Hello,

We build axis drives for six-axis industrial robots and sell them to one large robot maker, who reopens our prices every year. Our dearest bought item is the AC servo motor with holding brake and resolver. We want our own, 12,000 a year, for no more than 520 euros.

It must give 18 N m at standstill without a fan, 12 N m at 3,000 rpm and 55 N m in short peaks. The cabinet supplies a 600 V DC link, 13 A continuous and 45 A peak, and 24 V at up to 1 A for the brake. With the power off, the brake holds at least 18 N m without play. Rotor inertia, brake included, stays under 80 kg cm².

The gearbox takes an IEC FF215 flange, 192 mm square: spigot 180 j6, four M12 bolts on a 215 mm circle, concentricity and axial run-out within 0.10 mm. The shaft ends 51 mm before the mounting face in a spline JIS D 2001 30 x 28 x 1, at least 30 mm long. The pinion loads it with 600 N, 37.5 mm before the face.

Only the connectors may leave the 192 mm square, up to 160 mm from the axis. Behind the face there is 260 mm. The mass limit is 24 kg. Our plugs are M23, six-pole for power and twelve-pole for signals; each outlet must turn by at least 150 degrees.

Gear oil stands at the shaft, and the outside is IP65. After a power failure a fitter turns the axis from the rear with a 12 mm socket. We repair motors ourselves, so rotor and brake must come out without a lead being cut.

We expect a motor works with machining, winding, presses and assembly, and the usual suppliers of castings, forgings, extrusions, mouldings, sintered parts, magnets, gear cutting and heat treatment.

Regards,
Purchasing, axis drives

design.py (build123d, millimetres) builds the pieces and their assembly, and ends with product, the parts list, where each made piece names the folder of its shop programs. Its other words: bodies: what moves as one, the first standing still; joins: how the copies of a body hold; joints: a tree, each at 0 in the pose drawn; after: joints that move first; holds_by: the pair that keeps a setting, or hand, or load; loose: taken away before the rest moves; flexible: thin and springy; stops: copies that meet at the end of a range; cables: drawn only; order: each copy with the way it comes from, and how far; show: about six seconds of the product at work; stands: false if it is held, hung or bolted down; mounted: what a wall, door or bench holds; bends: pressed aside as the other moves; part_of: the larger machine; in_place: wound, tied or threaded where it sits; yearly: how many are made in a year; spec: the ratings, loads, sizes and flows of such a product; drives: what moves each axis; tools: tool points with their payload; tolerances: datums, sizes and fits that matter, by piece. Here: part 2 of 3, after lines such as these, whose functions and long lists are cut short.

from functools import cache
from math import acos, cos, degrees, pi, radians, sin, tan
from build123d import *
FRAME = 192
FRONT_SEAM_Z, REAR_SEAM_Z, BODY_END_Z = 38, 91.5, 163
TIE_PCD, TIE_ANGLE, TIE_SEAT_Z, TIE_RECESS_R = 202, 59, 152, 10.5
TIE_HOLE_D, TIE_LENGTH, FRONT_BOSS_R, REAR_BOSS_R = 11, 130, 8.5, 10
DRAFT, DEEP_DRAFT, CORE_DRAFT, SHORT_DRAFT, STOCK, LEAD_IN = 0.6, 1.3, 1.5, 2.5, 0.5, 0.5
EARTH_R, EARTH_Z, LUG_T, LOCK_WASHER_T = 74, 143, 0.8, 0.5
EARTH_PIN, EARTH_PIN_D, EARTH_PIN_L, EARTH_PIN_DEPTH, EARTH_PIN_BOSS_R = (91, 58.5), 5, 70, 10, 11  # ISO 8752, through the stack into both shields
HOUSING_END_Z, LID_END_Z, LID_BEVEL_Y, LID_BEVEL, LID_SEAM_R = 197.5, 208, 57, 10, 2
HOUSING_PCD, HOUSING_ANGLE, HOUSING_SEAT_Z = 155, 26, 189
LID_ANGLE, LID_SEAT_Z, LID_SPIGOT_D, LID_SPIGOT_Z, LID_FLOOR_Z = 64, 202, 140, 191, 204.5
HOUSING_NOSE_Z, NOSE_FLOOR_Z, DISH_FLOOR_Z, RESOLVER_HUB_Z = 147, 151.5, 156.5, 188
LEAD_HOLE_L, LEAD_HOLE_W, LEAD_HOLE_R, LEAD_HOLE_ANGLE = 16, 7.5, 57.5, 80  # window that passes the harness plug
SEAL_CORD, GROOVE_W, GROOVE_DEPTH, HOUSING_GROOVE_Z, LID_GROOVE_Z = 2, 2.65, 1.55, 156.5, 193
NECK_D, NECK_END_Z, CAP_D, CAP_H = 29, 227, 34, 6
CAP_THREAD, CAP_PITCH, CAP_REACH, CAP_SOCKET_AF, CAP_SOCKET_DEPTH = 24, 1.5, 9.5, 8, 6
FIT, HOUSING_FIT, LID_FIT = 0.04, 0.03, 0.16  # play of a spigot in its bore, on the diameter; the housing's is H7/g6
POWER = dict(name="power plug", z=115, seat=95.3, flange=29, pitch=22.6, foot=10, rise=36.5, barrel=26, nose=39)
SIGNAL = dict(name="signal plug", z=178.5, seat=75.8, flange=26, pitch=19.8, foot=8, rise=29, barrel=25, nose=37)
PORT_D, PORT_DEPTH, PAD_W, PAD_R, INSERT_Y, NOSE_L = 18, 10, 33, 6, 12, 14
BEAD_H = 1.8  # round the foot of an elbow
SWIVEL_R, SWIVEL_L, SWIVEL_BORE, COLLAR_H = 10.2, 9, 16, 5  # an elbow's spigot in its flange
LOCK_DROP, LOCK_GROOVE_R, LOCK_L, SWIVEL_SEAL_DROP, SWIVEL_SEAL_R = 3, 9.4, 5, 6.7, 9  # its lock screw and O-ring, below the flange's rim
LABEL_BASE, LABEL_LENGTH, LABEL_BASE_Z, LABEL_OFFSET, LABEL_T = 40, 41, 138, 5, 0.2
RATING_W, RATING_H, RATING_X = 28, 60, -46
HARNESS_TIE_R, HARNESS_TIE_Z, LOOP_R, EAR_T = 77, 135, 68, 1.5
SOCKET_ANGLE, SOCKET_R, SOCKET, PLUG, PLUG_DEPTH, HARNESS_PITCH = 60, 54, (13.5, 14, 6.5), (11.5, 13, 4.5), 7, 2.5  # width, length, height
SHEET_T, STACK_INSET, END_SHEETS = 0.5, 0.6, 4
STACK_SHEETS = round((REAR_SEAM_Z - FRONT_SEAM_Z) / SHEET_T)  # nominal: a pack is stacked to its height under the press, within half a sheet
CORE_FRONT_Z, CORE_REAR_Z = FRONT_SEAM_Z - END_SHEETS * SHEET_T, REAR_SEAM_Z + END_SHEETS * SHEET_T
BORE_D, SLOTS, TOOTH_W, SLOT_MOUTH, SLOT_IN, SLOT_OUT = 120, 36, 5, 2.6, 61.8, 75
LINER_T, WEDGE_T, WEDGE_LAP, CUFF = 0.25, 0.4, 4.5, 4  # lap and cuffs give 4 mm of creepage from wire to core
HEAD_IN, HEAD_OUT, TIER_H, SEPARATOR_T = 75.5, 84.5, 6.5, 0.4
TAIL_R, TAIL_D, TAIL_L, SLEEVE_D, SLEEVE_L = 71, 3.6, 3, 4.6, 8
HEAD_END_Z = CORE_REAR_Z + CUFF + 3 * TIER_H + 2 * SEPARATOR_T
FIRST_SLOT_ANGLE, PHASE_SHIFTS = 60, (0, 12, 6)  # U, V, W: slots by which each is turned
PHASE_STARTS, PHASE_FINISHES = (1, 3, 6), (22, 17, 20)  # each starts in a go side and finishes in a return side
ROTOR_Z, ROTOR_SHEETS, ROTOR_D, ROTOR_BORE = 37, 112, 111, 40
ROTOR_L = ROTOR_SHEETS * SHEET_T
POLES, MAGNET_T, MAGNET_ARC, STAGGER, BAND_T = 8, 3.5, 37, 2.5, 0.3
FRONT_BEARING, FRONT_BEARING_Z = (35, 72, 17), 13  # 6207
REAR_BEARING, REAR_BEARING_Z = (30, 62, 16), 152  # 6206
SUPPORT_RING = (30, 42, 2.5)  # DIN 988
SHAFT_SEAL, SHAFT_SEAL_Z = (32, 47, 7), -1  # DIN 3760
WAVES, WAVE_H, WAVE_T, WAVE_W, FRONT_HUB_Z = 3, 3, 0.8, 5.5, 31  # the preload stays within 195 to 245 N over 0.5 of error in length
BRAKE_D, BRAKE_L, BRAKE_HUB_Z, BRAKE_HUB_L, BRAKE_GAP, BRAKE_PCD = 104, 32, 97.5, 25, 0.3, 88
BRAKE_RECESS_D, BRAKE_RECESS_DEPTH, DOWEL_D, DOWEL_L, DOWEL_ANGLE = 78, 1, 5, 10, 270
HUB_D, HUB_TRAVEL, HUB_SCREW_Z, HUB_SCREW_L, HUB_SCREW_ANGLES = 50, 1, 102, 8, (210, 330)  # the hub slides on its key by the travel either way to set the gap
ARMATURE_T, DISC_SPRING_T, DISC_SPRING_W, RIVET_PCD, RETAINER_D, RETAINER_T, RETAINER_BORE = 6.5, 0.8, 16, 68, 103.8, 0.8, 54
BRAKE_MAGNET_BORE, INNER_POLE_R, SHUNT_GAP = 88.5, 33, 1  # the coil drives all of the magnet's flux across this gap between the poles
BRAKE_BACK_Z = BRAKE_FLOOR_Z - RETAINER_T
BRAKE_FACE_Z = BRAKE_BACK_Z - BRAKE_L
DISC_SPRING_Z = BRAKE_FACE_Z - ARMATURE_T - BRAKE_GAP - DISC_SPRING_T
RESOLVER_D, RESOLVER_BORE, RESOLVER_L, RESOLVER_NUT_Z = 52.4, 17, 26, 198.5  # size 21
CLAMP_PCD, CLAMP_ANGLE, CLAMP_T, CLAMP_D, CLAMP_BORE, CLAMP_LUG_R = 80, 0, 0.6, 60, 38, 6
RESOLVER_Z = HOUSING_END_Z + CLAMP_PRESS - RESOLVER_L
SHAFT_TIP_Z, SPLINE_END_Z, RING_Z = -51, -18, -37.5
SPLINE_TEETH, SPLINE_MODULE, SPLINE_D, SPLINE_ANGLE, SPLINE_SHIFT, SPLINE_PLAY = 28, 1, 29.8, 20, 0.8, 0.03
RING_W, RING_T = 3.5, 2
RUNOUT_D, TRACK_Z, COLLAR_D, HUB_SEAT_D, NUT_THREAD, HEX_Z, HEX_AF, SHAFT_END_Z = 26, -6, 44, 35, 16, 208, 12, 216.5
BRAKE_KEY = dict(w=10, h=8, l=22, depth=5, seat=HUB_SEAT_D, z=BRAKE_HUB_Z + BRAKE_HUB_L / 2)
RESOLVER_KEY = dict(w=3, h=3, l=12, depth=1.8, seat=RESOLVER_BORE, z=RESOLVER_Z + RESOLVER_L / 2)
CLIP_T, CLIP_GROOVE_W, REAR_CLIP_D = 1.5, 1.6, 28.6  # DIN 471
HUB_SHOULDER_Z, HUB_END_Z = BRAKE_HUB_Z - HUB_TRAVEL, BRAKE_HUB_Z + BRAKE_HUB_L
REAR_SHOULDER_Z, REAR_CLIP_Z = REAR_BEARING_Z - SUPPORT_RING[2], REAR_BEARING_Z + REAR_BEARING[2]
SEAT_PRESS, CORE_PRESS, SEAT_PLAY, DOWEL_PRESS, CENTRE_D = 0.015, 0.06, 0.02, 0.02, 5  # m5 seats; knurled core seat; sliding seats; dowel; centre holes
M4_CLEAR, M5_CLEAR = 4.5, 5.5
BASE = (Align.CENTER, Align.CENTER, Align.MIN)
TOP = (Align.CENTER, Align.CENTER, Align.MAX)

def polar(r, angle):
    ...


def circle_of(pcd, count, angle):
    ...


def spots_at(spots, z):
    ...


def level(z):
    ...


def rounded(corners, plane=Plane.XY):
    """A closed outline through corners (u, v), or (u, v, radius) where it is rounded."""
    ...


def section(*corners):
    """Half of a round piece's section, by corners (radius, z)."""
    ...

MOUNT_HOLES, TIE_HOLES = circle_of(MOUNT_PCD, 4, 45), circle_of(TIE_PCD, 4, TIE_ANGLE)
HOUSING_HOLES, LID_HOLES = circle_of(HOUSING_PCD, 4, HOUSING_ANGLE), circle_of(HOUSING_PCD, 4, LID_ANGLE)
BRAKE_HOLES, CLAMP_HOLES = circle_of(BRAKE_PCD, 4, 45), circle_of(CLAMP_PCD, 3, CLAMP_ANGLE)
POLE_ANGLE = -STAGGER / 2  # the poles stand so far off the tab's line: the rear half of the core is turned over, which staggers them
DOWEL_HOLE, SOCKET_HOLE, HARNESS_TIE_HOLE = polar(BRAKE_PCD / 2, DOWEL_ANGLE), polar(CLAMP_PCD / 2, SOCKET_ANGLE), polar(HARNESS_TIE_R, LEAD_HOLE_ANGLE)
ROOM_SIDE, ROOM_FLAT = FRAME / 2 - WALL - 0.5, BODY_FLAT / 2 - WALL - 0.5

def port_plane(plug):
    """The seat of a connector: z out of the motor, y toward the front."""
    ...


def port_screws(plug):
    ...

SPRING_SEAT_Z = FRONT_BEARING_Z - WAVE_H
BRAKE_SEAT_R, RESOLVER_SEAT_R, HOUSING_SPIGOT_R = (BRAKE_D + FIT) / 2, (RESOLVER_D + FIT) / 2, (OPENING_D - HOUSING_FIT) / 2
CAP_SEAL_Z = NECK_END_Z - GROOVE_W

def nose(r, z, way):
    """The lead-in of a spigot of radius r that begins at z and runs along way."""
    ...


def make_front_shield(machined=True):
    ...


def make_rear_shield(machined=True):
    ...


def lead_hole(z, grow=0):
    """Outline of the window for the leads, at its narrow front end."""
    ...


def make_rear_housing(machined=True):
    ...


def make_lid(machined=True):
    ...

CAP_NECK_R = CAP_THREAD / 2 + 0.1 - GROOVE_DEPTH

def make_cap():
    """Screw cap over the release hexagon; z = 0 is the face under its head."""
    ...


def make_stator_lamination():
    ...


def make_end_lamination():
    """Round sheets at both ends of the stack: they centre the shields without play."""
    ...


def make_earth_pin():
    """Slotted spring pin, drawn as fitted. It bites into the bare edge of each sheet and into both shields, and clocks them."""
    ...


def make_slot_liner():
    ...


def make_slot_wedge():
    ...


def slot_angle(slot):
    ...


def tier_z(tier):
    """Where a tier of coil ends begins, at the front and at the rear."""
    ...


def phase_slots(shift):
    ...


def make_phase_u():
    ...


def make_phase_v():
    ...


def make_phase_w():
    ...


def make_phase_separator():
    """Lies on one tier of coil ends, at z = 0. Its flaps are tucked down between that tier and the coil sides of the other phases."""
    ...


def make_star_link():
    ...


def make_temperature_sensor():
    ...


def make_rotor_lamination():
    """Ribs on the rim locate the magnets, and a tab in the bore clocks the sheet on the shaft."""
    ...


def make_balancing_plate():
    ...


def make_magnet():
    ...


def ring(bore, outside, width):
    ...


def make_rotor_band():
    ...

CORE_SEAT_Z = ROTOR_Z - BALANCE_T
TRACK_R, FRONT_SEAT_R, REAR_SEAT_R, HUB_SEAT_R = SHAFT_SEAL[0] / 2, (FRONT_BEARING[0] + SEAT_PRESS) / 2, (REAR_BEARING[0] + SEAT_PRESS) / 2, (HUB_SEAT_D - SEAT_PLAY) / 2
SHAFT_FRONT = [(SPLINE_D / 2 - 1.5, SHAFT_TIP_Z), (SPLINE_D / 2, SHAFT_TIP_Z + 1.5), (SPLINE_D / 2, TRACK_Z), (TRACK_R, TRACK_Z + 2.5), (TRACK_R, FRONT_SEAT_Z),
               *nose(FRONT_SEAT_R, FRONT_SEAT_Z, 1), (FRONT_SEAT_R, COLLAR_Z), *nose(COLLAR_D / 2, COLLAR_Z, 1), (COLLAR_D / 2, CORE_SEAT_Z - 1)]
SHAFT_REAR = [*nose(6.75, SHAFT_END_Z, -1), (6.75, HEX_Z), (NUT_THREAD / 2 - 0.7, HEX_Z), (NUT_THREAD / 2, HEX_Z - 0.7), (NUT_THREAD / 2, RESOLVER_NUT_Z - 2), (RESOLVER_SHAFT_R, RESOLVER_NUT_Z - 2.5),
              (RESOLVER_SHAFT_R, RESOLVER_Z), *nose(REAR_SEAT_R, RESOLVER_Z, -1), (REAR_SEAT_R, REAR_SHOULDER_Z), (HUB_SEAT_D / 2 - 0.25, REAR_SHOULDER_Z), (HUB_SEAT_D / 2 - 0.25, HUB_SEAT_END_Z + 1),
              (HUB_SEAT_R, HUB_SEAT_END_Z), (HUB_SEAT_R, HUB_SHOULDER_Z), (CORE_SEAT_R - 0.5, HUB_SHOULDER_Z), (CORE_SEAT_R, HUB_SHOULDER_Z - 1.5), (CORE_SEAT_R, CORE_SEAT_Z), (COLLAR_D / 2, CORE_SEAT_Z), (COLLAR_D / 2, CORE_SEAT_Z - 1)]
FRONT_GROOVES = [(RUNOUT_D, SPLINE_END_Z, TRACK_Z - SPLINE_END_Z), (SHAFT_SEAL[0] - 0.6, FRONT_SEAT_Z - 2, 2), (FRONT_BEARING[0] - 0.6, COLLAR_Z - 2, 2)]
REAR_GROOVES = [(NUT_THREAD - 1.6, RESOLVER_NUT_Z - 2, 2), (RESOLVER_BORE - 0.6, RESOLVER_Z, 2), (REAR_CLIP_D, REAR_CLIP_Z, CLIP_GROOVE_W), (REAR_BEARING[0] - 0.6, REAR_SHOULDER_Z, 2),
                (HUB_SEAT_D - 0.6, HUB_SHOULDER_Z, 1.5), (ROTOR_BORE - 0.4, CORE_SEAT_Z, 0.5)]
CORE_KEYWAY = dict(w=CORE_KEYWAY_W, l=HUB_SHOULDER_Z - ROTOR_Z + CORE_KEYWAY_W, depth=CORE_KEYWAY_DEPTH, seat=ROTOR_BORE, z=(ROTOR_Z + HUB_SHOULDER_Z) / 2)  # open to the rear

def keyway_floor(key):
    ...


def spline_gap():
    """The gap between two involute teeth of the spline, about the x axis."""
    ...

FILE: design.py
@cache
def make_shaft():
    with BuildPart() as shaft:
        revolve(section((0, SHAFT_TIP_Z), *SHAFT_FRONT, *SHAFT_REAR[-2::-1], (0, SHAFT_END_Z)), Axis.Z)
        revolve([section((d / 2, z), (COLLAR_D, z), (COLLAR_D, z + width), (d / 2, z + width)) for d, z, width in FRONT_GROOVES + REAR_GROOVES], Axis.Z, mode=Mode.SUBTRACT)
        with BuildSketch(level(SHAFT_TIP_Z)):
            with PolarLocations(0, SPLINE_TEETH):
                add(spline_gap())
        extrude(amount=SPLINE_END_Z - SHAFT_TIP_Z, mode=Mode.SUBTRACT)
        for key in (BRAKE_KEY, RESOLVER_KEY, CORE_KEYWAY):
            with BuildSketch(keyway_floor(key)):
                SlotOverall(key["l"], key["w"])
            extrude(amount=COLLAR_D / 2, mode=Mode.SUBTRACT)
        with BuildSketch(level(HEX_Z)):
            Circle(NUT_THREAD / 2)
            RegularPolygon(HEX_AF / 2, 6, major_radius=False, mode=Mode.SUBTRACT)
        extrude(amount=SHAFT_END_Z - HEX_Z, mode=Mode.SUBTRACT)
        for z, way in ((SHAFT_TIP_Z, 1), (SHAFT_END_Z, -1)):  # 60 degree centre holes
            revolve(section((0, z), (CENTRE_D / 2, z), (0, z + way * CENTRE_D / 2 / tan(radians(30)))), Axis.Z, mode=Mode.SUBTRACT)
    return shaft.part


def make_bearing_retainer():
    """Spring plate, drawn free. The brake clamps its rim; the bearing bends its middle into the brake's recess, and is held against its shoulder with 0.9 to 2.4 kN."""
    with BuildPart() as plate:
        with BuildSketch():
            Circle(RETAINER_D / 2)
            Circle(RETAINER_BORE / 2, mode=Mode.SUBTRACT)
            with Locations(*BRAKE_HOLES):
                Circle(M5_CLEAR / 2, mode=Mode.SUBTRACT)
            with Locations(DOWEL_HOLE):
                Circle(DOWEL_D / 2 + 0.15, mode=Mode.SUBTRACT)
        extrude(amount=RETAINER_T)
    return plate.part


def make_resolver_clamp():
    """Spring plate, drawn free. Its screws bend the lugs down to their bosses, and it presses the resolver on its seat with about 120 N."""
    with BuildPart() as plate:
        with BuildSketch() as outline:
            Circle(CLAMP_D / 2)
            with PolarLocations(CLAMP_PCD / 2 - 8, 3, CLAMP_ANGLE):
                SlotCenterToCenter(16, 2 * CLAMP_LUG_R)
            fillet([v for v in outline.vertices() if abs(Vector(v).length - CLAMP_D / 2) < 0.01], 3)
            Circle(CLAMP_BORE / 2, mode=Mode.SUBTRACT)
            with Locations(*CLAMP_HOLES):
                Circle(M4_CLEAR / 2, mode=Mode.SUBTRACT)
        extrude(amount=CLAMP_T)
    return plate.part


# Bought parts

def bearing_inner(bore, outside, width):
    """Inner ring with its balls and cage."""
    track, ball = (bore + outside) / 4, (outside - bore) * 0.15
    with BuildPart() as inner:
        revolve(section((bore / 2, 0, 1), (track - 0.65 * ball, 0), (track - 0.65 * ball, width), (bore / 2, width, 1)), Axis.Z)
        with Locations((0, 0, width / 2)):
            Torus(track, ball - 0.1, mode=Mode.SUBTRACT)
            add(Pos(Z=-0.6) * ring(2 * track - 3, 2 * track + 3, 1.2))
            with PolarLocations(track - 0.05, 9):
                Sphere(ball)
    return inner.part


def bearing_outer(bore, outside, width):
    """Outer ring with both seals."""
    track, ball = (bore + outside) / 4, (outside - bore) * 0.15
    lip, land = track - 0.65 * ball + 0.05, track + 0.65 * ball
    with BuildPart() as outer:
        revolve(section((outside / 2, 0, 1), (outside / 2, width, 1), (land + 1, width), (land + 1, width - 0.4), (lip, width - 0.4), (lip, width - 1.4), (land, width - 1.4),
                        (land, 1.4), (lip, 1.4), (lip, 0.4), (land + 1, 0.4), (land + 1, 0)), Axis.Z)
        with Locations((0, 0, width / 2)):
            Torus(track, ball, mode=Mode.SUBTRACT)
    return outer.part


def make_shaft_seal():
    r_in, r_out, width = SHAFT_SEAL[0] / 2 - 0.3, SHAFT_SEAL[1] / 2 + 0.1, SHAFT_SEAL[2]
    with BuildPart() as seal:  # lip and rim are drawn with their interference; the lip looks toward the gear oil
        revolve(section((r_out, 0), (r_out, width - 0.6), (r_out - 0.6, width), (r_in + 0.6, width), (r_in + 0.6, 3.2), (r_in, 1.8), (r_in, 1.2), (r_in + 0.8, 0.6), (r_in + 2.4, 0.6), (r_in + 2.4, width - 2),
                        (r_out - 1.8, width - 2), (r_out - 1.8, 0)), Axis.Z)
    return seal.part


def make_wave_spring():
    """Drawn at its fitted height."""
    r_out = FRONT_BEARING[1] / 2 - 0.15
    wave = lambda r: Edge.make_spline([Vector(*polar(r, a), (WAVE_H - WAVE_T) * (1 - cos(radians(WAVES * a))) / 2) for a in range(0, 360, 15)], periodic=True)
    with BuildPart() as spring:
        add(Solid.extrude(Face.make_surface_from_curves(wave(r_out - WAVE_W), wave(r_out)), (0, 0, WAVE_T)))
    return spring.part


def circlip(groove_d):
    with BuildPart() as clip:
        with BuildSketch():
            with Locations((0.7, 0)):
                Circle(groove_d / 2 + 2.9)
            with PolarLocations(groove_d / 2 + 2.5, 2, 169, 22, endpoint=True):
                Circle(2.6)
                Circle(1, mode=Mode.SUBTRACT)
            Circle(groove_d / 2, mode=Mode.SUBTRACT)
            with Locations((-groove_d / 2, 0)):
                Rectangle(12, 2.4, mode=Mode.SUBTRACT)
        extrude(amount=CLIP_T)
    return clip.part


def parallel_key(size):
    with BuildPart() as key:
        with BuildSketch():
            SlotOverall(size["l"], size["w"])
        extrude(amount=size["h"])
    return key.part


def hub_keyway(key):
    """Cutter for the keyway through a hub, about z = 0."""
    with BuildPart() as keyway:
        Box(key["w"] + 0.02, key["seat"] / 2 - key["depth"] + key["h"] + 0.3, 3 * key["l"], align=(Align.CENTER, Align.MIN, Align.CENTER))
    return keyway.part


def hub_screw_place(angle, r):
    """On the axis of one of the hub's set screws, r from the shaft's; z points outward."""
    return Pos(Z=HUB_SCREW_Z) * Rot(Z=angle) * Plane.YZ.offset(r).location


def make_brake_hub():
    r, rim = HUB_D / 2, (RIVET_PCD + DISC_SPRING_W) / 2  # the flange backs the flat spring
    with BuildPart() as hub:
        revolve(section((HUB_SEAT_D / 2 + 0.5, BRAKE_HUB_Z), (r, BRAKE_HUB_Z), (r, DISC_SPRING_Z - 5, 2), (rim, DISC_SPRING_Z - 5), (rim, DISC_SPRING_Z), (r, DISC_SPRING_Z), (r, HUB_END_Z),
                        (HUB_SEAT_D / 2, HUB_END_Z), (HUB_SEAT_D / 2, BRAKE_HUB_Z + 0.5)), Axis.Z)
        with Locations((0, 0, BRAKE_KEY["z"])):
            add(hub_keyway(BRAKE_KEY), mode=Mode.SUBTRACT)
        with Locations(*[hub_screw_place(angle, 0) for angle in HUB_SCREW_ANGLES]):
            Cylinder(3, r + 1, align=BASE, mode=Mode.SUBTRACT)
        with Locations((0, 0, DISC_SPRING_Z)):
            with PolarLocations(RIVET_PCD / 2, 3, 60):
                Cylinder(5, 6, align=TOP, mode=Mode.SUBTRACT)
            with PolarLocations(RIVET_PCD / 2, 3):  # rivets of the flat spring
                Cylinder(2.5, DISC_SPRING_T, align=BASE)
                with Locations((0, 0, DISC_SPRING_T)):
                    Cylinder(4, 2, align=BASE)
    return hub.part


def make_brake_spring():
    """Flat spring, riveted in turn to hub and armature; the closed brake draws it by the gap."""
    with BuildPart() as spring:
        add(ring(RIVET_PCD - DISC_SPRING_W, RIVET_PCD + DISC_SPRING_W, DISC_SPRING_T))
        with PolarLocations(RIVET_PCD / 2, 3, 60):
            Cylinder(6, DISC_SPRING_T + BRAKE_GAP, align=BASE)
        with PolarLocations(RIVET_PCD / 2, 6):
            Cylinder(2.5, DISC_SPRING_T + BRAKE_GAP, align=BASE, mode=Mode.SUBTRACT)
    return spring.part


def make_brake_armature():
    with BuildPart() as armature:
        add(ring(50.2, BRAKE_D - 1, ARMATURE_T))
        with PolarLocations(RIVET_PCD / 2, 3):
            Cylinder(5, 3, align=BASE, mode=Mode.SUBTRACT)
        with PolarLocations(RIVET_PCD / 2, 3, 60):  # rivets of the flat spring
            Cylinder(2.5, DISC_SPRING_T + BRAKE_GAP, align=TOP)
            with Locations((0, 0, -DISC_SPRING_T - BRAKE_GAP)):
                Cylinder(4, 2, align=TOP)
    return armature.part


BRAKE_LEAD_Z, BRAKE_MAGNET_Z, BRAKE_FLANGE_Z = BRAKE_FACE_Z + 9, BRAKE_FACE_Z + 16, BRAKE_FACE_Z + 20


def make_brake_body():
    """Inner pole and mounting flange."""
    with BuildPart() as body:
        revolve(section((27, BRAKE_FACE_Z), (INNER_POLE_R, BRAKE_FACE_Z), (INNER_POLE_R, BRAKE_FLANGE_Z), (BRAKE_D / 2, BRAKE_FLANGE_Z), (BRAKE_D / 2, BRAKE_BACK_Z - 0.5), (BRAKE_D / 2 - 0.5, BRAKE_BACK_Z), (27, BRAKE_BACK_Z)), Axis.Z)
        with Locations(*spots_at(BRAKE_HOLES, BRAKE_FLANGE_Z)):
            Cylinder(2.5, BRAKE_BACK_Z - BRAKE_FLANGE_Z, align=BASE, mode=Mode.SUBTRACT)
        with Locations((*DOWEL_HOLE, BRAKE_BACK_Z)):
            Cylinder(DOWEL_D / 2 + 0.1, DOWEL_L - 2, align=TOP, mode=Mode.SUBTRACT)
        with Locations((0, 0, BRAKE_BACK_Z)):
            Cylinder(BRAKE_RECESS_D / 2, BRAKE_RECESS_DEPTH, align=TOP, mode=Mode.SUBTRACT)
    return body.part


def make_brake_magnet():
    """NdFeB N38SH, magnetised along the axis."""
    return ring(BRAKE_MAGNET_BORE, BRAKE_D - 2, BRAKE_FLANGE_Z - BRAKE_MAGNET_Z)


def make_brake_outer_pole():
    bore = INNER_POLE_R + SHUNT_GAP
    with BuildPart() as pole:
        revolve(section((47, BRAKE_FACE_Z), (BRAKE_D / 2, BRAKE_FACE_Z), (BRAKE_D / 2, BRAKE_MAGNET_Z), (bore, BRAKE_MAGNET_Z), (bore, BRAKE_MAGNET_Z - 4), (47, BRAKE_MAGNET_Z - 4)), Axis.Z)
        with Locations(Pos(Z=BRAKE_LEAD_Z) * Rot(Z=LEAD_HOLE_ANGLE) * Plane.YZ.offset(BRAKE_D / 2).location):
            Cylinder(2.5, 14, mode=Mode.SUBTRACT)
    return pole.part


def make_brake_coil():
    """790 turns of 0.4 mm wire."""
    return ring(2 * INNER_POLE_R, 94, BRAKE_MAGNET_Z - 4 - BRAKE_FACE_Z - 0.5)


def make_resolver_stator():
    length = RESOLVER_L
    with BuildPart() as stator:
        revolve(section((16.5, 0), (RESOLVER_D / 2 - 0.5, 0), (RESOLVER_D / 2, 0.5), (RESOLVER_D / 2, length - 0.5), (RESOLVER_D / 2 - 0.5, length), (16.5, length),
                        (16.5, length - 7), (19, length - 7), (19, 9), (16.5, 9)), Axis.Z)
        with Locations((0, 0, 9 + (length - 16) / 2)):
            with PolarLocations(18, 12):  # wound teeth
                Box(3, 5, length - 16)
    return stator.part


def make_resolver_rotor():
    length, bore = RESOLVER_NUT_Z - RESOLVER_Z, RESOLVER_BORE / 2
    with BuildPart() as rotor:
        revolve(section((bore, 0), (16, 0), (16, 2), (14, 2), (14, 6), (16, 6), (16, 8), (12, 8), (12, 9.5), (16, 9.5), (16, 15), (14.5, 15), (14.5, length - 3), (16, length - 3), (16, length), (bore, length)), Axis.Z)
        with Locations((0, 0, length / 2)):
            add(hub_keyway(RESOLVER_KEY), mode=Mode.SUBTRACT)
    return rotor.part


def barrel_plane(plug, y):
    """Across a connector's barrel, y from its upright; z is the way that the plug comes from."""
    return Plane((y, 0, plug["rise"]), x_dir=(0, 1, 0), z_dir=(1, 0, 0))


def lock_place(plug, r):
    """On the axis of a connector's lock screw, r behind the upright's; z points outward."""
    return Pos(0, -r, plug["foot"] + COLLAR_H - LOCK_DROP) * Rot(X=90)


def connector_flange(plug):
    """Swivel flange, screwed down before the elbow goes in; z = 0 is its seat."""
    collar = plug["foot"] + COLLAR_H
    with BuildPart() as flange:
        with BuildSketch():
            RectangleRounded(plug["flange"], plug["flange"], 3)
        extrude(amount=collar)
        revolve(section((plug["flange"] / 2 - 1.2, collar), (plug["flange"] * 0.72, plug["foot"] - 1), (plug["flange"], plug["foot"] - 1), (plug["flange"], collar)), Axis.Z, mode=Mode.SUBTRACT)
        with Locations(*[(x, y, plug["foot"]) for x, y in port_screws(plug)]):
            Cylinder(3, 6, align=BASE, mode=Mode.SUBTRACT)
            Cylinder(1.65, plug["foot"], align=TOP, mode=Mode.SUBTRACT)
        revolve(section((0, 0), (PORT_D / 2 + 2.5, 0), (PORT_D / 2 + 2.5, 1.2), (PORT_D / 2, 1.2), (PORT_D / 2, collar - SWIVEL_L), (SWIVEL_R, collar - SWIVEL_L),
                        (SWIVEL_R, collar - 0.8), (SWIVEL_R + 0.4, collar), (0, collar)), Axis.Z, mode=Mode.SUBTRACT)
        with Locations(lock_place(plug, 0)):
            Cylinder(1.5, plug["flange"], align=BASE, mode=Mode.SUBTRACT)
    return flange.part


def spined(r, plane):
    """Section of a connector's shell: round, with a flat spine on its +y side."""
    with BuildSketch(plane) as shell:
        Circle(r)
        Polygon(polar(r, 45), (5.3, r + 0.3), (-5.3, r + 0.3), polar(r, 135), align=None)
    return shell.sketch


def swivel_spigot():
    """From z = 0 down, with grooves for the lock screw and the O-ring."""
    r = SWIVEL_R - FIT / 2
    with BuildPart() as spigot:
        revolve(section((0, -SWIVEL_L), *nose(r, -SWIVEL_L, 1), (r, 0), (0, 0)), Axis.Z)
        for root, drop, half in ((LOCK_GROOVE_R, LOCK_DROP, 1.6), (SWIVEL_SEAL_R, SWIVEL_SEAL_DROP, 1)):
            revolve(section((root, -drop - half), (r, -drop - half), (r, half - drop), (root, half - drop)), Axis.Z, mode=Mode.SUBTRACT)
    return spigot.part


def connector_elbow(plug):
    """Mitred shell; its barrel points along x."""
    collar, r, rise = plug["foot"] + COLLAR_H, plug["barrel"] / 2, plug["rise"]
    foot, mitre = level(collar).rotated((0, 0, 90)), Plane((0, 0, rise), z_dir=(1, 0, 1))
    with BuildPart() as elbow:
        extrude(spined(r - 0.6, foot), rise + r - collar)
        split(bisect_by=mitre, keep=Keep.BOTTOM)
        with BuildPart():
            extrude(spined(r, barrel_plane(plug, -r - 1)), plug["nose"] - NOSE_L + r + 1)
            split(bisect_by=mitre, keep=Keep.TOP)
        split(bisect_by=Plane((4 - r, 0, rise + r), z_dir=(-1, 0, 1)), keep=Keep.BOTTOM)
        with BuildPart() as bead:
            extrude(spined(r + 0.1, foot), BEAD_H)
            chamfer(bead.edges().group_by(Axis.Z)[-1], 0.4)
        with Locations((0, 0, collar)):
            add(swivel_spigot())
        with Locations((0, 0, rise + 5)):
            Cylinder(SWIVEL_BORE / 2, rise + 5, align=TOP, mode=Mode.SUBTRACT)
        with BuildSketch(barrel_plane(plug, -5)):
            Circle(PORT_D / 2 + 0.5)
        extrude(amount=plug["nose"], mode=Mode.SUBTRACT)
        with Locations(*spots_at(port_screws(plug), collar)):
            Cylinder(3.3, 4, align=BASE, mode=Mode.SUBTRACT)
    return elbow.part


def make_connector_nose():
    """Threaded sleeve, M23 x 1, with the key that clocks the plug."""
    with BuildPart() as sleeve:
        revolve(section((9.5, 0), (12.3, 0), (12.3, 2.5), (11.5, 2.5), (11.5, NOSE_L - 0.6), (10.9, NOSE_L), (9.5, NOSE_L)), Axis.Z)
        with Locations((0, 9.3, 8)):
            Box(2, 1.6, 5, align=BASE)
    return sleeve.part


POWER_PINS = [*circle_of(10.4, 5, 90), (0, 0)]
POWER_CONTACTS = dict(zip(("U", "V", "earth", "brake +", "brake -", "W"), POWER_PINS))  # contacts 1 to 6
SIGNAL_PINS = circle_of(4.4, 3, 90) + circle_of(11.6, 9, 90)


def connector_insert(plug, pins, d):
    with BuildPart() as insert:
        Cylinder(PORT_D / 2 + 0.5, plug["nose"] - 10 - INSERT_Y, align=BASE)
        with Locations(*pins):
            Cylinder(d / 2, plug["nose"] - 10 - INSERT_Y, align=BASE, mode=Mode.SUBTRACT)
    return insert.part


def contact(plug, d):
    with BuildPart() as pin:
        Cylinder(d / 2, plug["nose"] - 2 - INSERT_Y, align=BASE)
        fillet(pin.edges().sort_by(Axis.Z)[-1], d * 0.4)
    return pin.part


def make_dust_cap():
    with BuildPart() as cap:
        revolve(section((0, 11.5), (11.46, 11.5), (11.46, 0), (12.7, 0), (12.7, 13, 1.2), (0, 13)), Axis.Z)
    return cap.part


def make_earth_lug():
    """Angled ring terminal; z = 0 lies on its boss."""
    with BuildPart() as lug:
        with BuildSketch():
            Circle(4)
            Rectangle(4, 7.5, align=(Align.CENTER, Align.MIN))
            Circle(2.15, mode=Mode.SUBTRACT)
        extrude(amount=LUG_T)
        with Locations((0, 7.5)):
            Cylinder(2.1, 10, align=BASE)
    return lug.part


def make_lock_washer():
    with BuildPart() as washer:
        with BuildSketch():
            Circle(4)
            Circle(2.15, mode=Mode.SUBTRACT)
            with PolarLocations(3.7, 11):
                Rectangle(1.2, 0.4, mode=Mode.SUBTRACT)
        extrude(amount=LOCK_WASHER_T)
    return washer.part


def make_lead_grommet():
    """Slit bush, closed round the leads and pushed into their window from the rear until its bead springs out in front."""
    with BuildPart() as grommet:
        extrude(lead_hole(HOUSING_NOSE_Z, 0.1), DISH_FLOOR_Z - 2 - HOUSING_NOSE_Z, taper=-CORE_DRAFT)
        extrude(lead_hole(HOUSING_NOSE_Z, 0.6), -1.5, taper=30)
        with BuildSketch(level(DISH_FLOOR_Z)):
            with PolarLocations(LEAD_HOLE_R, 1, LEAD_HOLE_ANGLE):
                SlotOverall(10, 2, rotation=90)
                Rectangle(LEAD_HOLE_W, 0.1, align=(Align.MAX, Align.CENTER))
        extrude(amount=-15, mode=Mode.SUBTRACT)
    return grommet.part


def make_harness_tie():
    """Cable tie with a screw eye, drawn shut; z = 0 lies on its boss."""
    reach = LOOP_R - HARNESS_TIE_R
    with BuildPart() as tie:
        with BuildSketch():
            Circle(4)
            with Locations((reach, 0)):
                Rectangle(-reach, 4, align=(Align.MIN, Align.CENTER))
                Circle(3.4)
                Circle(2.2, mode=Mode.SUBTRACT)
            Circle(M4_CLEAR / 2, mode=Mode.SUBTRACT)
        extrude(amount=-EAR_T)
    return tie.part


def plug_body(play=0):
    """The harness plug with its key; it points along y, and its nose ends at y = 0."""
    width, length, height = PLUG
    with BuildPart() as body:
        Box(width + 2 * play, length, height + 2 * play, align=(Align.CENTER, Align.MAX, Align.CENTER))
        with Locations((HARNESS_PITCH, 0, height / 2)):
            Box(1.5 + 2 * play, length, 0.8 + 2 * play, align=(Align.CENTER, Align.MAX, Align.CENTER))
    return body.part


def make_harness_plug():
    return plug_body()


def make_harness_socket():
    """Housing with a screw eye, about the nose of its plug. Contacts and latch are left out"""
    reach, top = SOCKET_R - CLAMP_PCD / 2, SOCKET[2] / 2
    with BuildPart() as socket:
        with Locations((0, -PLUG_DEPTH)):
            Box(*SOCKET, align=(Align.CENTER, Align.MIN, Align.CENTER))
        with BuildSketch(level(top)):
            SlotCenterPoint((-reach / 2, 0), (-reach, 0), 8)
            with Locations((-reach, 0)):
                Circle(M4_CLEAR / 2, mode=Mode.SUBTRACT)
        extrude(amount=-EAR_T)
        add(plug_body(0.05), mode=Mode.SUBTRACT)
    return socket.part


def make_shaft_o_ring():
    """Flat rubber ring, stretched over the teeth. It only holds the spline's transport wrap, and is pulled off before the motor is mounted."""
    r = SPLINE_D / 2
    with BuildPart() as band:
        revolve(section((r, -RING_W / 2), (r + RING_T, -RING_W / 2, 0.8), (r + RING_T, RING_W / 2, 0.8), (r, RING_W / 2)), Axis.Z)
    return band.part


def make_warning_label():
    with BuildPart() as label:
        extrude(rounded([(0, -LABEL_BASE / 2, 2.5), (LABEL_LENGTH, 0, 2.5), (0, LABEL_BASE / 2, 2.5)]), LABEL_T)
    return label.part


def make_rating_label():
    with BuildPart() as label:
        with BuildSketch():
            RectangleRounded(RATING_W, RATING_H, 2)
        extrude(amount=LABEL_T)
    return label.part


def cap_screw(d, length):
    """ISO 4762."""
    head, socket = {3: (5.5, 2.5), 4: (7, 3), 5: (8.5, 4), 6: (10, 5), 10: (16, 8)}[d]
    with BuildPart() as screw:
        revolve(section((0, -length), (d / 2 - 0.4, -length), (d / 2, 0.4 - length), (d / 2, 0), (head / 2, 0), (head / 2, 0.9 * d), (head / 2 - 0.09 * d, d), (0, d)), Axis.Z)
        with BuildSketch(level(d)):
            RegularPolygon(socket / 2, 6, major_radius=False)
        extrude(amount=-0.55 * d, mode=Mode.SUBTRACT)
    return screw.part


def set_screw(d, length):
    """ISO 4026; z = 0 is its top face."""
    bevel, socket = {3: (0.35, 2), 6: (0.6, 3.1)}[d]
    with BuildPart() as screw:
        revolve(section((0, -length), (d / 2 - bevel, -length), (d / 2, bevel - length), (d / 2, 0), (0, 0)), Axis.Z)
        with BuildSketch():
            RegularPolygon(d / 4, 6, major_radius=False)
        extrude(amount=-socket, mode=Mode.SUBTRACT)
    return screw.part


def make_brake_dowel():
    with BuildPart() as dowel:
        Cylinder(DOWEL_D / 2, DOWEL_L, align=BASE)
        chamfer(dowel.edges().filter_by(GeomType.CIRCLE), 0.5)
    return dowel.part


def make_resolver_nut():
    with BuildPart() as nut:
        with BuildSketch():
            RegularPolygon(12, 6, major_radius=False)
            Circle(NUT_THREAD / 2, mode=Mode.SUBTRACT)
        extrude(amount=8)
        revolve(section((0, 0), (12, 0), (14, 1.5), (14, 6.5), (12, 8), (0, 8)), Axis.Z, mode=Mode.INTERSECT)
    return nut.part


def o_ring(bore, cord):
    with BuildPart() as seal:
        Torus((bore + cord) / 2, cord / 2)
    return seal.part


# The motor lies on its side, shaft toward -x, connectors up and pointing along +y
MOTOR = Pos(0, 0, FRAME / 2) * Plane.YZ.location


def at(z=0, xy=(0, 0), turn=0):
    return MOTOR * Pos(*xy, z) * Rot(Z=turn)


def on_port(plug):
    return MOTOR * port_plane(plug).location


def in_barrel(plug, y):
    return on_port(plug) * barrel_plane(plug, y).location


def on_side(turn):
    """A label's place on the drafted side of the rear shield."""
    side = FRAME / 2 - (LABEL_BASE_Z - REAR_SEAM_Z + STOCK) * tan(radians(DRAFT))
    return at(LABEL_BASE_Z, turn=turn) * Pos(side, LABEL_OFFSET, 0) * Rot(Y=90 - DRAFT)


def on_tier(tier, rear):
    """A separator's place on a tier of coil ends; at the front it is turned over."""
    turn, (front_z, rear_z) = PHASE_SHIFTS[tier] * 360 / SLOTS, tier_z(tier)
    return at(rear_z + TIER_H, turn=turn) if rear else at(front_z, turn=turn + sum(slot_angle(slot) for slot in phase_slots(0)[:2])) * Rot(X=180)


def in_core(k):
    """A rotor sheet's place; the rear half is turned over about its tab."""
    return at(ROTOR_Z + k * SHEET_T) if k < ROTOR_SHEETS / 2 else at(ROTOR_Z + (k + 1) * SHEET_T) * Rot(Y=180)


SENSOR_ANGLE = slot_angle(-4)
TAILS = [(*polar(TAIL_R, slot_angle(slot)), tier_z(tier)[1] + TIER_H) for tier, slot in enumerate(PHASE_STARTS)]
SOCKET_Z = HOUSING_END_Z + EAR_T - SOCKET[2] / 2
IN_SOCKET = at(SOCKET_Z, polar(SOCKET_R, SOCKET_ANGLE), SOCKET_ANGLE)

if __name__ == "__main__":
    stator_lamination, end_lamination, rotor_lamination = make_stator_lamination(), make_end_lamination(), make_rotor_lamination()
    liner, wedge, magnet, balancing_plate, label = make_slot_liner(), make_slot_wedge(), make_magnet(), make_balancing_plate(), make_warning_label()
    power_pin, signal_pin, port_seal = contact(POWER, 2), contact(SIGNAL, 1), o_ring(19, 1.5)
    tie_screw, housing_screw, brake_screw, clamp_screw, lid_screw = cap_screw(10, TIE_LENGTH), cap_screw(6, 35), cap_screw(5, 16), cap_screw(4, 8), cap_screw(4, 10)
    power_screw, signal_screw, hub_screw, lock_screw = cap_screw(3, 14), cap_screw(3, 12), set_screw(6, HUB_SCREW_L), set_screw(3, LOCK_L)
    separator, sleeve, swivel_seal = make_phase_separator(), ring(TAIL_D, SLEEVE_D, SLEEVE_L), o_ring(2 * SWIVEL_SEAL_R, 1.5)
    assembly = Compound(children=[
        at() * make_front_shield(),  # Front shield-1
        *[at(CORE_FRONT_Z + k * SHEET_T) * end_lamination for k in range(END_SHEETS)],  # End lamination
        *[at(FRONT_SEAM_Z + k * SHEET_T) * stator_lamination for k in range(STACK_SHEETS)],  # Stator lamination
        *[at(REAR_SEAM_Z + k * SHEET_T) * end_lamination for k in range(END_SHEETS)],  # End lamination
        at((FRONT_SEAM_Z + REAR_SEAM_Z - EARTH_PIN_L) / 2, EARTH_PIN) * make_earth_pin(),  # Earth pin-1
        *[at(CORE_FRONT_Z - CUFF, turn=slot_angle(k)) * liner for k in range(SLOTS)],  # Slot liner
        *[at(CORE_FRONT_Z - CUFF, turn=slot_angle(k)) * wedge for k in range(SLOTS)],  # Slot wedge
        at() * make_phase_u(),  # Phase U-1
        at() * make_phase_v(),  # Phase V-1
        at() * make_phase_w(),  # Phase W-1
        *[on_tier(tier, rear) * separator for tier in range(2) for rear in (False, True)],  # Phase separator
        *[at(z, (x, y)) * sleeve for x, y, z in TAILS],  # Tail sleeve
        at(HEAD_END_Z + 1) * make_star_link(),  # Star link-1
        at(HEAD_END_Z, polar((HEAD_IN + HEAD_OUT) / 2, SENSOR_ANGLE), SENSOR_ANGLE) * make_temperature_sensor(),  # Temperature sensor-1
        at() * make_rear_shield(),  # Rear shield-1
        at(EARTH_Z, (0, EARTH_R), -90) * Rot(X=180) * make_earth_lug(),  # Earth lug-1
        at(EARTH_Z - LUG_T, (0, EARTH_R)) * Rot(X=180) * make_lock_washer(),  # Lock washer-1
        at(EARTH_Z - LUG_T - LOCK_WASHER_T, (0, EARTH_R)) * Rot(X=180) * clamp_screw,  # Earth screw-1
        at(HARNESS_TIE_Z, HARNESS_TIE_HOLE, LEAD_HOLE_ANGLE) * make_harness_tie(),  # Harness tie-1
        at(HARNESS_TIE_Z - EAR_T, HARNESS_TIE_HOLE) * Rot(X=180) * clamp_screw,  # Harness screw-1
        *[at(TIE_SEAT_Z, xy) * tie_screw for xy in TIE_HOLES],  # Tie screw
        at(SHAFT_SEAL_Z) * make_shaft_seal(),  # Shaft seal-1
        at(SPRING_SEAT_Z) * make_wave_spring(),  # Wave spring-1
        at() * make_shaft(),  # Shaft-1
        at(RING_Z) * make_shaft_o_ring(),  # Shaft O-ring-1
        at(FRONT_BEARING_Z) * bearing_inner(*FRONT_BEARING),  # Front bearing inner-1
        at(FRONT_BEARING_Z) * bearing_outer(*FRONT_BEARING),  # Front bearing outer-1
        *[at(z, turn=turn) * balancing_plate for z, turn in ((CORE_SEAT_Z, 0), (ROTOR_Z + ROTOR_L, STAGGER))],  # Balancing plate
        *[in_core(k) * rotor_lamination for k in range(ROTOR_SHEETS)],  # Rotor lamination

        *[at(ROTOR_Z + row * ROTOR_L / 2, turn=POLE_ANGLE + k * 360 / POLES + row * STAGGER) * magnet for row in range(2) for k in range(POLES)],  # Magnet
        at(ROTOR_Z) * make_rotor_band(),  # Rotor band-1
        MOTOR * keyway_floor(BRAKE_KEY).location * parallel_key(BRAKE_KEY),  # Key-1
        MOTOR * keyway_floor(RESOLVER_KEY).location * parallel_key(RESOLVER_KEY),  # Resolver key-1
        at() * make_brake_hub(),  # Brake hub-1
        at(DISC_SPRING_Z) * make_brake_spring(),  # Brake spring-1
        at(BRAKE_FACE_Z - ARMATURE_T) * make_brake_armature(),  # Brake armature-1
        *[MOTOR * hub_screw_place(angle, HUB_SEAT_R + HUB_SCREW_L) * hub_screw for angle in HUB_SCREW_ANGLES],  # Hub screw
        at() * make_brake_body(),  # Brake body-1
        at(BRAKE_MAGNET_Z) * make_brake_magnet(),  # Brake magnet-1
        at() * make_brake_outer_pole(),  # Brake outer pole-1
        at(BRAKE_FACE_Z + 0.5) * make_brake_coil(),  # Brake coil-1
        at(BRAKE_BACK_Z) * make_bearing_retainer(),  # Bearing retainer-1
        at(REAR_SHOULDER_Z) * ring(*SUPPORT_RING),  # Support ring-1
        at(REAR_BEARING_Z) * bearing_inner(*REAR_BEARING),  # Rear bearing inner-1
        at(REAR_BEARING_Z) * bearing_outer(*REAR_BEARING),  # Rear bearing outer-1
        at(REAR_CLIP_Z) * circlip(REAR_CLIP_D),  # Bearing circlip-1
        at() * make_rear_housing(),  # Rear housing-1
        at(DISH_FLOOR_Z - DOWEL_L, DOWEL_HOLE) * make_brake_dowel(),  # Brake dowel-1
        at() * make_lead_grommet(),  # Lead grommet-1
        IN_SOCKET * make_harness_socket(),  # Harness socket-1
        IN_SOCKET * make_harness_plug(),  # Harness plug-1
        at(HOUSING_END_Z + EAR_T, SOCKET_HOLE) * clamp_screw,  # Harness screw-2
        at(HOUSING_GROOVE_Z + GROOVE_W / 2) * o_ring(2 * (HOUSING_SPIGOT_R - GROOVE_DEPTH), SEAL_CORD),  # Housing O-ring-1
        *[at(DISH_FLOOR_Z, xy) * brake_screw for xy in BRAKE_HOLES],  # Brake screw
        *[at(HOUSING_SEAT_Z, xy) * housing_screw for xy in HOUSING_HOLES],  # Housing screw
        at(RESOLVER_Z) * make_resolver_stator(),  # Resolver stator-1
        at(RESOLVER_Z) * make_resolver_rotor(),  # Resolver rotor-1
        at(RESOLVER_NUT_Z) * make_resolver_nut(),  # Resolver nut-1
        at(HOUSING_END_Z) * make_resolver_clamp(),  # Resolver clamp-1
        *[at(HOUSING_END_Z + CLAMP_T, xy) * clamp_screw for xy in CLAMP_HOLES],  # Clamp screw
        at() * make_lid(),  # Lid-1
        at(LID_GROOVE_Z + GROOVE_W / 2) * o_ring(LID_SPIGOT_D - LID_FIT - 2 * GROOVE_DEPTH, SEAL_CORD),  # Lid O-ring-1
        *[at(LID_SEAT_Z, xy) * lid_screw for xy in LID_HOLES],  # Lid screw
        at(NECK_END_Z) * make_cap(),  # Cap-1
        at(NECK_END_Z - GROOVE_W / 2) * o_ring(2 * CAP_NECK_R, SEAL_CORD),  # Cap O-ring-1
        *[on_port(plug) * Pos(Z=0.6) * port_seal for plug in (POWER, SIGNAL)],  # Connector O-ring
        *[on_port(plug) * Pos(Z=plug["foot"] + COLLAR_H - SWIVEL_SEAL_DROP) * swivel_seal for plug in (POWER, SIGNAL)],  # Swivel O-ring
        *[on_port(plug) * lock_place(plug, LOCK_GROOVE_R + LOCK_L) * lock_screw for plug in (POWER, SIGNAL)],  # Lock screw
        on_port(POWER) * connector_flange(POWER),  # Power flange-1
        *[on_port(POWER) * Pos(x, y, POWER["foot"]) * power_screw for x, y in port_screws(POWER)],  # Power screw
        on_port(POWER) * connector_elbow(POWER),  # Power elbow-1
        in_barrel(POWER, POWER["nose"] - NOSE_L) * make_connector_nose(),  # Power nose-1
        in_barrel(POWER, INSERT_Y) * connector_insert(POWER, POWER_PINS, 2),  # Power insert-1
        *[in_barrel(POWER, INSERT_Y) * Pos(*xy) * power_pin for xy in POWER_PINS],  # Power contact
        on_port(SIGNAL) * connector_flange(SIGNAL),  # Signal flange-1
        *[on_port(SIGNAL) * Pos(x, y, SIGNAL["foot"]) * signal_screw for x, y in port_screws(SIGNAL)],  # Signal screw
        on_port(SIGNAL) * connector_elbow(SIGNAL),  # Signal elbow-1
        in_barrel(SIGNAL, SIGNAL["nose"] - NOSE_L) * make_connector_nose(),  # Signal nose-1
        in_barrel(SIGNAL, INSERT_Y) * connector_insert(SIGNAL, SIGNAL_PINS, 1),  # Signal insert-1
        *[in_barrel(SIGNAL, INSERT_Y) * Pos(*xy) * signal_pin for xy in SIGNAL_PINS],  # Signal contact
        in_barrel(SIGNAL, SIGNAL["nose"] - 11.5) * make_dust_cap(),  # Dust cap-1
        *[on_side(turn) * label for turn in (0, 180)],  # Warning label
        at(LID_END_Z, (RATING_X, 0)) * make_rating_label(),  # Rating label-1
    ])


def copies(name, count):
    return [f"{name}-{k + 1}" for k in range(count)]


def steps(names, way, travel):
    return [{"put": [name], "from": way, "travel": travel} for name in names]


def step(names, way, travel):
    return {"put": names, "from": way, "travel": travel}


def point(place, *xyz):
    return list((place * Pos(*xyz)).position)


def hole(d, pitch, xy, start, end, male=False):
    return {"male": male, "d": d, "pitch": pitch, "from": [*xy, start], "to": [*xy, end]}


def radial_hole(d, pitch, place, start, end):
    return {"male": False, "d": d, "pitch": pitch, "from": point(place, 0, 0, start), "to": point(place, 0, 0, end)}


def via(body, place, xyz, heading):
    return [body, point(place, *xyz), list((Vector(point(place, *heading)) - place.position).normalized())]


def along(place, *spots):
    """Points of a lead that is fixed in the frame, by (point, heading) from place."""
    return [via("frame", place, *spot) for spot in spots]


def wire(d, colour, *runs):
    return {"d": d, "finish": f"{colour} plastic", "through": [spot for run in runs for spot in run]}


def to_contact(plug, pin):
    """Up a connector's upright and round its elbow to the back of a contact."""
    lane, bend, height = -0.8 * pin[1], 8, plug["rise"] + pin[1]
    spots = [((lane, pin[0], height - bend), (0, 0, 1)), ((lane + bend, pin[0], height), (1, 0, 0)), ((INSERT_Y, pin[0], height), (1, 0, 0))]
    return [via(plug["name"], on_port(plug), *spot) for spot in spots]


def phase_lead(tier, *spots):
    """From the joint in its sleeve, over the winding head, to the power connector."""
    x, y, z = TAILS[tier]
    return wire(2.2, "black", along(MOTOR, ((x, y, z + TAIL_L), (0, 0, 1)), ((x, y, z + SLEEVE_L), (0, 0, 1)), *spots), to_contact(POWER, POWER_CONTACTS["UVW"[tier]]))


def through_window(lane):
    return along(BY_WINDOW, *[((LEAD_HOLE_R, WINDOW_LANES[lane], z), (0, 0, 1)) for z in (HOUSING_NOSE_Z - 1.5, DISH_FLOOR_Z)])


def to_plug(pole):
    """Through the tie and the window, and in a spare loop under the socket to the back of the harness plug."""
    x, back, (out, aside) = (pole - 1.5) * HARNESS_PITCH, -PLUG[1], LOOP_LANES[pole]
    loop = along(IN_SOCKET, ((x, 4, -12), (0, -1, 0)), ((x, back, -12), (0, -1, 0)), ((x, back - 6, -6), (0, 0, 1)), ((x, back, 0), (0, 1, 0)))
    return along(BY_WINDOW, ((LOOP_R + out, aside, HARNESS_TIE_Z - 1), (-0.35, 0, 1))) + through_window(pole) + loop


def from_socket(pole):
    return along(IN_SOCKET, (((pole - 1.5) * HARNESS_PITCH, SOCKET[1] - PLUG_DEPTH, 0), (0, 1, 0)))


def backward(run):
    return [[body, xyz, [-v for v in heading]] for body, xyz, heading in run[::-1]]


def brake_leads(pole, sign, colour):
    """From the power connector to the harness plug, and from the socket to the coil."""
    side = pole - 2.5
    supply = backward(along(MOTOR, ((8.5 + 1.5 * side, 76, 126.5 + side), (-0.4, 1, -0.45)), ((3.5 + 1.6 * side, PORT_Y, 121.7), (-0.1, 1, -0.1))) + to_contact(POWER, POWER_CONTACTS[f"brake {sign}"]))
    coil = along(BY_WINDOW, *[((r, 1.6 * side, BRAKE_LEAD_Z), (1, 0, 0)) for r in (47, BRAKE_D / 2)], ((LEAD_HOLE_R, WINDOW_LANES[pole + 2] - 1.5, BRAKE_LEAD_Z + 6.5), (0, 0.2, 1)))
    return [wire(1.4, colour, supply, to_plug(pole)), wire(1.4, colour, coil, through_window(pole + 2), backward(from_socket(pole)))]


def sensor_leads(pole, colour, pin):
    """From the sensor to the harness plug, and from the socket to the signal connector."""
    sensor = along(at(HEAD_END_Z, polar((HEAD_IN + HEAD_OUT) / 2, SENSOR_ANGLE), SENSOR_ANGLE), ((1.4 * pole - 0.7, 7, 1.3), (0, 1, 0.1)),
                   ((1.4 * pole - 9, 33, 5), (-0.6, 1, 0.15)), ((pole - 26.5, pole + 53.5, 9), (-1.5, 1, 0.15)))
    port = along(MOTOR, ((-0.8 * pin[1], 67, SIGNAL["z"] - pin[0]), (0, 1, 0)))
    return [wire(1, colour, sensor, to_plug(pole)), wire(1, colour, from_socket(pole), port, to_contact(SIGNAL, pin))]


def resolver_lead(x, colour, pin):
    return wire(1, colour, along(MOTOR, ((x, RESOLVER_D / 2, 192), (0, 1, 0)), ((-0.8 * pin[1], 60, SIGNAL["z"] - pin[0]), (0, 1, 0))), to_contact(SIGNAL, pin))


BY_WINDOW = at(turn=LEAD_HOLE_ANGLE)
WINDOW_LANES, LOOP_LANES = (-3.6, -2.4, -1, 0.5, 2, 3.5), ((-0.7, -0.8), (0.7, -0.8), (-0.8, 0.6), (0.8, 0.6))
PORT_Y = ROOM_SIDE - 1.5  # just under the power connector's port
FRONT, REAR, UP, DOWN, AWAY, NEAR = [-1, 0, 0], [1, 0, 0], [0, 0, 1], [0, 0, -1], [0, 1, 0], [0, -1, 0]
END_COPIES = copies("End lamination", 2 * END_SHEETS)
STACK = END_COPIES[:END_SHEETS] + copies("Stator lamination", STACK_SHEETS) + END_COPIES[END_SHEETS:]
CORE = ["Balancing plate-1", *copies("Rotor lamination", ROTOR_SHEETS), "Balancing plate-2"]
LINERS, WEDGES, MAGNETS, PHASES = copies("Slot liner", SLOTS), copies("Slot wedge", SLOTS), copies("Magnet", 2 * POLES), ["Phase U-1", "Phase V-1", "Phase W-1"]
BRAKE_BODY = ["Brake body-1", "Brake magnet-1", "Brake outer pole-1", "Brake coil-1"]
POWER_ELBOW = ["Power elbow-1", "Power nose-1", "Power insert-1", *copies("Power contact", len(POWER_PINS))]
SIGNAL_ELBOW = ["Signal elbow-1", "Signal nose-1", "Signal insert-1", *copies("Signal contact", len(SIGNAL_PINS))]
SEPARATORS, SLEEVES = copies("Phase separator", 4), copies("Tail sleeve", 3)
WIRE = "enamelled copper wire 2 x 1.0 mm, grade 2, class 200, 132 turns"
BRAKE = "permanent-magnet holding brake 22 N m, 24 V 0.9 A: magnet body"
BRAKE_ROTOR = "permanent-magnet holding brake 22 N m: armature with hub"
RESOLVER = "brushless hollow-shaft resolver, size 21, 7 V 10 kHz"
HARNESS = "4-pole keyed and latched wire-to-wire connector, 2.5 mm pitch, 3 A, 125 C"
POWER_PLUG = "M23 angled swivel receptacle, 6 poles, 630 V 30 A, with loose flange"
SIGNAL_PLUG = "M23 angled swivel receptacle, 12 poles, 160 V 7 A, with loose flange"
BLACK, SHEET_STEEL = "#17181c paint", "electrical steel M400-50A"

product = {
    "name": "AC servo motor for a robot axis, 18 N m, with brake and resolver",
    "yearly": 12000,
    "part_of": "six-axis industrial robot",
    "stands": False,
    "mounted": ["Front shield-1"],
    "pieces": {
        "Front shield": {"folder": "front_shield", "material": "aluminium A380", "finish": BLACK},
        "Rear shield": {"folder": "rear_shield", "material": "aluminium A380", "finish": BLACK},
        "Rear housing": {"folder": "rear_housing", "material": "aluminium A380", "finish": BLACK},
        "Lid": {"folder": "lid", "material": "aluminium A380", "finish": BLACK, "threads": [hole(CAP_THREAD, CAP_PITCH, (0, 0), CAP_SEAL_Z, 212)]},
        "Cap": {"folder": "cap", "material": "aluminium 6061-T6", "finish": BLACK, "threads": [hole(CAP_THREAD, CAP_PITCH, (0, 0), -GROOVE_W, -CAP_REACH, True)]},
        "Stator lamination": {"folder": "stator_lamination", "material": SHEET_STEEL, "finish": BLACK},
        "End lamination": {"folder": "end_lamination", "material": SHEET_STEEL, "finish": "steel"},
        "Shaft": {"folder": "shaft", "material": "alloy steel 42CrMo4", "finish": "steel", "threads": [hole(NUT_THREAD, 1, (0, 0), HEX_Z, RESOLVER_NUT_Z, True)]},
        "Rotor lamination": {"folder": "rotor_lamination", "material": SHEET_STEEL, "finish": "steel"},
        "Balancing plate": {"folder": "balancing_plate", "material": "brass C260", "finish": "brass"},
        "Bearing retainer": {"folder": "bearing_retainer", "material": "spring steel", "finish": "steel", "flexible": True},
        "Resolver clamp": {"folder": "resolver_clamp", "material": "spring steel", "finish": "steel", "flexible": True},
        "Slot liner": {"bought": "aramid paper slot liner, 0.25 mm, creased", "material": "aramid paper", "finish": "#efe6c8 plastic", "grams": 0.5},
        "Slot wedge": {"bought": "aramid paper U slot wedge, 0.4 mm, class H, cut from the length", "material": "aramid paper", "finish": "#e9e4d2 plastic", "grams": 0.35},
        "Phase separator": {"bought": "aramid phase paper, 0.4 mm, class H, cut from the roll", "material": "aramid paper", "finish": "#efe6c8 plastic", "grams": 3},
        "Tail sleeve": {"bought": "silicone-coated glass sleeving, bore 3.6, 4 kV, class H", "material": "glass fibre", "finish": "#e9e4d2 plastic", "grams": 0.1},
        "Earth pin": {"bought": "slotted spring pin ISO 8752 5 x 70, bright", "material": "spring steel", "finish": "steel", "grams": 6.6},
        **{f"Phase {phase}": {"bought": f"{WIRE} (phase {phase})", "material": "copper", "finish": "copper", "grams": 595} for phase in "UVW"},
        "Star link": {"bought": "copper splice in a glass sleeve", "material": "copper", "finish": "copper", "grams": 4},
        "Temperature sensor": {"bought": "KTY84-130 temperature sensor, sleeved", "material": "glass", "finish": "white plastic", "grams": 1},
        "Magnet": {"bought": "NdFeB N38UH arc magnet R59 x 3.5 x 28, 37 degrees", "material": "NdFeB", "finish": "nickel", "grams": 27},
        "Rotor band": {"bought": "glass banding tape, resin-impregnated, 0.3 mm", "material": "glass fibre", "finish": "#d8dcc4 plastic", "grams": 12},
        "Front bearing inner": {"bought": "ball bearing 6207-2RS C3", "material": "bearing steel 100Cr6", "finish": "steel", "grams": 135},
        "Front bearing outer": {"bought": "ball bearing 6207-2RS C3", "material": "bearing steel 100Cr6", "finish": "steel", "grams": 155},
        "Rear bearing inner": {"bought": "ball bearing 6206-2RS C3", "material": "bearing steel 100Cr6", "finish": "steel", "grams": 90},
        "Rear bearing outer": {"bought": "ball bearing 6206-2RS C3", "material": "bearing steel 100Cr6", "finish": "steel", "grams": 110},
        "Wave spring": {"bought": "wave spring washer for a 72 bore, 3 waves, 7.5 free, 220 N at 3", "material": "spring steel", "finish": "blackened steel", "grams": 7, "flexible": True},
        "Shaft seal": {"bought": "radial shaft seal DIN 3760 A 32 x 47 x 7", "material": "rubber FKM", "finish": "#5a3524 rubber", "grams": 12},
        "Key": {"bought": "parallel key DIN 6885 A 10 x 8 x 22", "material": "steel C45", "finish": "steel", "grams": 12.5},
        "Resolver key": {"bought": "parallel key DIN 6885 A 3 x 3 x 12", "material": "steel C45", "finish": "steel", "grams": 0.8},
        "Support ring": {"bought": "supporting ring DIN 988 S 30 x 42 x 2.5", "material": "spring steel", "finish": "steel", "grams": 13},
        "Bearing circlip": {"bought": "circlip DIN 471 30 x 1.5", "material": "spring steel", "finish": "blackened steel", "grams": 3.3, "flexible": True},
        "Brake body": {"bought": BRAKE, "material": "steel", "finish": "zinc steel", "grams": 750, "threads": [hole(5, 0.8, xy, BRAKE_BACK_Z, BRAKE_FLANGE_Z) for xy in BRAKE_HOLES]},
        "Brake magnet": {"bought": BRAKE, "material": "NdFeB", "finish": "blackened steel", "grams": 61},
        "Brake outer pole": {"bought": BRAKE, "material": "steel", "finish": "zinc steel", "grams": 297},
        "Brake coil": {"bought": BRAKE, "material": "copper", "finish": "copper", "grams": 230},
        "Brake hub": {"bought": BRAKE_ROTOR, "material": "steel", "finish": "steel", "grams": 320,
                      "threads": [radial_hole(6, 1, hub_screw_place(angle, 0), HUB_D / 2, HUB_SEAT_D / 2) for angle in HUB_SCREW_ANGLES]},
        "Brake dowel": {"bought": "ISO2338 5x10"},
        "Brake spring": {"bought": BRAKE_ROTOR, "material": "spring steel", "finish": "blackened steel", "grams": 21, "flexible": True},
        "Brake armature": {"bought": BRAKE_ROTOR, "material": "steel", "finish": "steel", "grams": 320},
        "Resolver stator": {"bought": RESOLVER, "material": "steel", "finish": "steel", "grams": 200},
        "Resolver rotor": {"bought": RESOLVER, "material": "steel", "finish": "copper", "grams": 90},
        "Resolver nut": {"bought": "ISO4035 M16x1"},
        "Power flange": {"bought": POWER_PLUG, "material": "zinc", "finish": BLACK, "grams": 45, "threads": [radial_hole(3, 0.5, lock_place(POWER, 0), POWER["flange"] / 2, SWIVEL_R)]},
        "Power elbow": {"bought": POWER_PLUG, "material": "zinc", "finish": BLACK, "grams": 70},
        "Power nose": {"bought": POWER_PLUG, "material": "zinc", "finish": "nickel", "grams": 13},
        "Power insert": {"bought": POWER_PLUG, "material": "PA6-GF30 V0", "finish": "#3a1c14 plastic", "grams": 6},
        "Power contact": {"bought": POWER_PLUG, "material": "brass", "finish": "gold", "grams": 0.7},
        "Signal flange": {"bought": SIGNAL_PLUG, "material": "zinc", "finish": BLACK, "grams": 24, "threads": [radial_hole(3, 0.5, lock_place(SIGNAL, 0), SIGNAL["flange"] / 2, SWIVEL_R)]},
        "Signal elbow": {"bought": SIGNAL_PLUG, "material": "zinc", "finish": BLACK, "grams": 55},
        "Signal nose": {"bought": SIGNAL_PLUG, "material": "zinc", "finish": "nickel", "grams": 13},
        "Signal insert": {"bought": SIGNAL_PLUG, "material": "PA6-GF30 V0", "finish": "black plastic", "grams": 5},
        "Signal contact": {"bought": SIGNAL_PLUG, "material": "brass", "finish": "gold", "grams": 0.15},
        "Dust cap": {"bought": "push-on dust cap for M23", "material": "LDPE", "finish": "black plastic", "grams": 2},
        "Earth lug": {"bought": "angled ring terminal M4, 1.5 mm2", "material": "copper", "finish": "tin", "grams": 1.5},
        "Lock washer": {"bought": "serrated lock washer DIN 6798 A 4.3", "material": "spring steel", "finish": "zinc steel", "grams": 0.15},
        "Lead grommet": {"bought": "slit push-in cable bush for a 16 x 7.5 slot", "material": "silicone", "finish": "black rubber", "grams": 0.9},
        "Harness tie": {"bought": "cable tie with an M4 screw eye, heat-stabilised", "material": "PA6", "finish": "black plastic", "grams": 0.3},
        "Harness socket": {"bought": HARNESS, "material": "PBT-GF30 V0", "finish": "white plastic", "grams": 1.6},
        "Harness plug": {"bought": HARNESS, "material": "PBT-GF30 V0", "finish": "white plastic", "grams": 1},
        "Warning label": {"bought": "self-adhesive hot-surface label, ISO 7010 W017, 40 mm", "material": "PET", "finish": "#e39a14 plastic", "grams": 0.3},
        "Rating label": {"bought": "self-adhesive polyester rating label 60 x 28", "material": "PET", "finish": "#c9ccd0 plastic", "grams": 0.4},
        "Shaft O-ring": {"bought": "flat rubber ring, bore 25, section 3.5 x 2", "material": "rubber NR", "finish": "#c0281e rubber", "grams": 0.7},
        "Housing O-ring": {"bought": "ORING 128x2", "material": "rubber FKM"},
        "Lid O-ring": {"bought": "ORING 136x2", "material": "rubber FKM"},
        "Cap O-ring": {"bought": "ORING 21x2", "material": "rubber FKM"},
        "Connector O-ring": {"bought": "ORING 19x1.5", "material": "rubber FKM"},
        "Swivel O-ring": {"bought": "ORING 18x1.5", "material": "rubber FKM"},
        # All screws but the earth screw go in with thread-locker. N m: M10 18, M6 5, M5 3, M4 1.5, M3 0.6; on the harness's eyes and the elbows 0.3
        "Tie screw": {"bought": "ISO4762 M10x130", "finish": BLACK},
        "Housing screw": {"bought": "ISO4762 M6x35", "finish": BLACK},
        "Brake screw": {"bought": "ISO4762 M5x16"},
        "Clamp screw": {"bought": "ISO4762 M4x8"},
        "Earth screw": {"bought": "ISO4762 M4x8"},
        "Harness screw": {"bought": "ISO4762 M4x8"},
        "Hub screw": {"bought": "ISO4026 M6x8"},
        "Lock screw": {"bought": "ISO4026 M3x5", "finish": BLACK},
